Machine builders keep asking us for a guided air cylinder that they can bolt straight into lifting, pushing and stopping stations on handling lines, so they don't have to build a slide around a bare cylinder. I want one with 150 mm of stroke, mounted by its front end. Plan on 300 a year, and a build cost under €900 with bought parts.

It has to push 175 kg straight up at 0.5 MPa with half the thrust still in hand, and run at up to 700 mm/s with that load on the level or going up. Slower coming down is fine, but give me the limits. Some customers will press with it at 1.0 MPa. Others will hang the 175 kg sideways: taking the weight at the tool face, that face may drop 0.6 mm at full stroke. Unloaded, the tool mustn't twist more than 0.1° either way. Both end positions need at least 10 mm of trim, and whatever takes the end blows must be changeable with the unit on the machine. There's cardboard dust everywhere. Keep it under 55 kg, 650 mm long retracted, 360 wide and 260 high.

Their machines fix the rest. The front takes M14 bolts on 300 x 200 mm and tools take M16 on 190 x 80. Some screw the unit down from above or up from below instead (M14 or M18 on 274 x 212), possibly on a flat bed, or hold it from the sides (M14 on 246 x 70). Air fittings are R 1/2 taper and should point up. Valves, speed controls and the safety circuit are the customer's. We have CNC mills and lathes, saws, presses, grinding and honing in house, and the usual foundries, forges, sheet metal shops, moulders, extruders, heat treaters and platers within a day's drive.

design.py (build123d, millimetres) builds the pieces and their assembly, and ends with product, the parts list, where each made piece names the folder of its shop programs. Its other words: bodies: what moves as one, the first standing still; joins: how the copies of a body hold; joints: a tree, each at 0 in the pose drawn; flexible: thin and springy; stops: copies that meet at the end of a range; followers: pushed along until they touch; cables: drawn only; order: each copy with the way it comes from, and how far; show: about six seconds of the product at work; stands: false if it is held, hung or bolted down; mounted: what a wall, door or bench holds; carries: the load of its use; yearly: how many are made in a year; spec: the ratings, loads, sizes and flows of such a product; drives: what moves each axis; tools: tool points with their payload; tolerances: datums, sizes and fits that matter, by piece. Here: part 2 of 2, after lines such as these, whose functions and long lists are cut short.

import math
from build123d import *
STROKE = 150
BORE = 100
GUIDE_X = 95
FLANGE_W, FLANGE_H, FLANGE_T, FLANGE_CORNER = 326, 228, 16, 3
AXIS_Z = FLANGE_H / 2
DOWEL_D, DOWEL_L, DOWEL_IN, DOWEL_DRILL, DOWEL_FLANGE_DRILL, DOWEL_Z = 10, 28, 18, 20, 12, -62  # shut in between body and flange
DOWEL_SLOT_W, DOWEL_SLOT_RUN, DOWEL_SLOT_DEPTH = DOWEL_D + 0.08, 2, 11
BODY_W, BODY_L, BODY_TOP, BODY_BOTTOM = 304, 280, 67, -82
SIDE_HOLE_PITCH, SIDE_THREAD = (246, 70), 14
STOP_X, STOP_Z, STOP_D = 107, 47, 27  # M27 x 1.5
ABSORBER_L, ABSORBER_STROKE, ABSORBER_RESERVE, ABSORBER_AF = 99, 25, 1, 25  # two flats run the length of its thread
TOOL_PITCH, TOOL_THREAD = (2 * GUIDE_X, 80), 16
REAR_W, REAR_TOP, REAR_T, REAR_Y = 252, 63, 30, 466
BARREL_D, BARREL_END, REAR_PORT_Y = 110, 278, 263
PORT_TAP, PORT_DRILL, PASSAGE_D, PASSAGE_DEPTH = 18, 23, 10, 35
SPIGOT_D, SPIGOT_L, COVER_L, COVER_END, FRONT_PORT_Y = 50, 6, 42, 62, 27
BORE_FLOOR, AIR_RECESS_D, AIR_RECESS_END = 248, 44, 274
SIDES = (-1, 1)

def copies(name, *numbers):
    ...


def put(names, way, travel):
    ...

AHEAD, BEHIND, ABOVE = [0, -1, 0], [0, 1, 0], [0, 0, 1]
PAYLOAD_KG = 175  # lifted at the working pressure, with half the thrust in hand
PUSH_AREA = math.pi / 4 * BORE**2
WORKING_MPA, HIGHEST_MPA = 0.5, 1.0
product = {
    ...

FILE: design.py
    "order": [
        {"put": ["Guide body-1"]},
        *[put(copies(name, *numbers), way, 80) for name in ("Guide bush", "Felt wiper", "Wiper holder", "Retaining ring") for numbers, way in (((1, 2), AHEAD), ((3, 4), BEHIND))],
        put(copies("Grease nipple", 1, 2), ABOVE, 50),
        put(copies("Dowel", 1, 2), AHEAD, 30),
        put(["Flange-1"], AHEAD, 40),
        put(copies("Flange spring washer", 1, 2, 3, 4), AHEAD, 10),
        put(copies("Flange screw", 1, 2, 3, 4), AHEAD, 50),
        {"group": "piston and rod", "steps": [
            {"put": ["Piston-1"]},
            # The seals, gaskets and split rings are stretched or folded into their grooves
            put(["Piston seal-1"], BEHIND, 30),
            put(["Magnet ring-1"], AHEAD, 20),
            put(["Wear ring-1"], BEHIND, 20),
            put(["Bumper-1"], AHEAD, 15),
            put(["Bumper-2"], BEHIND, 15),
            {"group": "rod", "steps": [{"put": ["Piston rod-1"]}, put(["Piston gasket-1"], BEHIND, 50)]},
            put(["@rod"], AHEAD, 60),
            put(["Piston washer-1"], BEHIND, 35),
            put(["Piston nut-1"], BEHIND, 35),
        ]},
        {"group": "cylinder", "steps": [
            {"put": ["Rod cover-1"]},
            put(["Rod bush-1"], BEHIND, 65),
            put(["Rod seal-1"], AHEAD, 20),
            put(["Tube gasket-1"], BEHIND, 30),
            put(["@piston and rod"], BEHIND, 130),  # greased, with a sleeve over the rod's thread and flats
            put(["Barrel-1"], BEHIND, 235),
        ]},
        put(["@cylinder"], BEHIND, 345),
        put(copies("Flange spring washer", 5, 6, 7, 8), AHEAD, 45),
        put(copies("Flange screw", 5, 6, 7, 8), AHEAD, 50),
        put(["Absorber body-1", "Absorber plunger-1"], AHEAD, 100),
        put(["Absorber body-2", "Absorber plunger-2"], BEHIND, 80),
        put(["Stop bolt-1"], AHEAD, 80),
        put(["Stop bolt-2"], BEHIND, 60),
        put(copies("Lock nut", 1, 2), AHEAD, 30),
        put(copies("Lock nut", 3, 4), BEHIND, 70),
        put(copies("Guide rod", 1, 2), BEHIND, 330),
        {"group": "rear plate", "steps": [{"put": ["Rear plate-1"]}, put(["Lock pin-1"], [-1, 0, 0], 55), put(["Lock pin-2"], [1, 0, 0], 55)]},
        put(["@rear plate"], BEHIND, 30),
        put(copies("Rear spring washer", 1, 2), BEHIND, 15),
        put(copies("Rear screw", 1, 2), BEHIND, 50),
        put(["Rod end nut-1"], AHEAD, 45),  # run home to the rod's shoulder
        put(["Rod end washer-1"], AHEAD, 35),
        put(["Tool plate-1"], AHEAD, 40),
        put(copies("Front spring washer", 1, 2), AHEAD, 25),
        put(copies("Front screw", 1, 2), AHEAD, 65),
        # Each plate is tightened close to the body, where the bushes centre the rods. The fitting is nipped up retracted, and tightened to 100 N m extended, with a spanner on the rod's flats.
        put(["End fitting-1"], AHEAD, 40),
        # Each stop bolt is set 1 ahead of where the piston's bumper touches, and each absorber's case 1 behind its bolt.
    ],
    "show": [
        {"move": {"stroke": STROKE}, "seconds": 2},
        {"move": {"stroke": 0}, "seconds": 1.5},
        {"move": {"stroke": STROKE - ABSORBER_STROKE}, "seconds": 0.6, "steady": True},
        {"move": {"stroke": STROKE}, "seconds": 0.6},
        {"move": {"stroke": ABSORBER_STROKE}, "seconds": 0.6, "steady": True},
        {"move": {"stroke": 0}, "seconds": 0.6},
    ],
    "carries": [{"on": ["Tool plate-1"], "newtons": round(9.81 * PAYLOAD_KG)}],  # the whole payload across the rods, the worst way to hang it
    "stands": False,
    "mounted": ["Flange-1"],
    # Both flanks of the dowel's slot are finished in the set-up that reams the other dowel's hole, so that an m6 dowel always enters.
    "tolerances": {"Flange": {"features": [{"at": [GUIDE_X, DOWEL_Z + side * DOWEL_SLOT_W / 2, DOWEL_SLOT_DEPTH / 2], "place": 0.025} for side in SIDES]}},
    "spec": {
        "grams": 49000,
        "size": [580, FLANGE_W, FLANGE_H],
        "mates": [["Barrel-1", "Rp1/2"], ["Rod cover-1", "Rp1/2"], ["Tool plate-1", f"M{TOOL_THREAD}"], ["Guide body-1", f"M{SIDE_THREAD}"]],
        # It lifts its payload at the working pressure, and pushes with half its thrust at the highest.
        "work": [{"drive": "stroke", "by": "fluid", "out": "stroke", "travel": STROKE, "newtons": round(newtons), "rated": round(PUSH_AREA * mpa)}
                 for newtons, mpa in ((9.81 * PAYLOAD_KG, WORKING_MPA), (PUSH_AREA * WORKING_MPA, HIGHEST_MPA))],
        "loads": [
            {"in": "Barrel-1", "bar": 10 * HIGHEST_MPA},
            {"joint": "stroke", "newtons": round(PUSH_AREA * HIGHEST_MPA)},
            {"on": "Rear plate-1", "newtons": round(PUSH_AREA * HIGHEST_MPA), "way": BEHIND, "at": [STOP_X, REAR_Y, AXIS_Z + STOP_Z]},  # the one stop bolt takes the whole thrust
        ],
        "flows": [  # two blind passages, one into each side of the piston
            {"of": "air", "bar": 10 * HIGHEST_MPA, "in": [0, REAR_PORT_Y, AXIS_Z + BARREL_D / 2 - PORT_TAP], "out": [0, AIR_RECESS_END - 2, AXIS_Z], "bore": 8},
            {"of": "air", "bar": 10 * HIGHEST_MPA, "in": [0, FRONT_PORT_Y, AXIS_Z + BARREL_D / 2 - PORT_TAP], "out": [0, BODY_L / 2, AXIS_Z + BORE / 3], "bore": 6},
        ],
    },
}
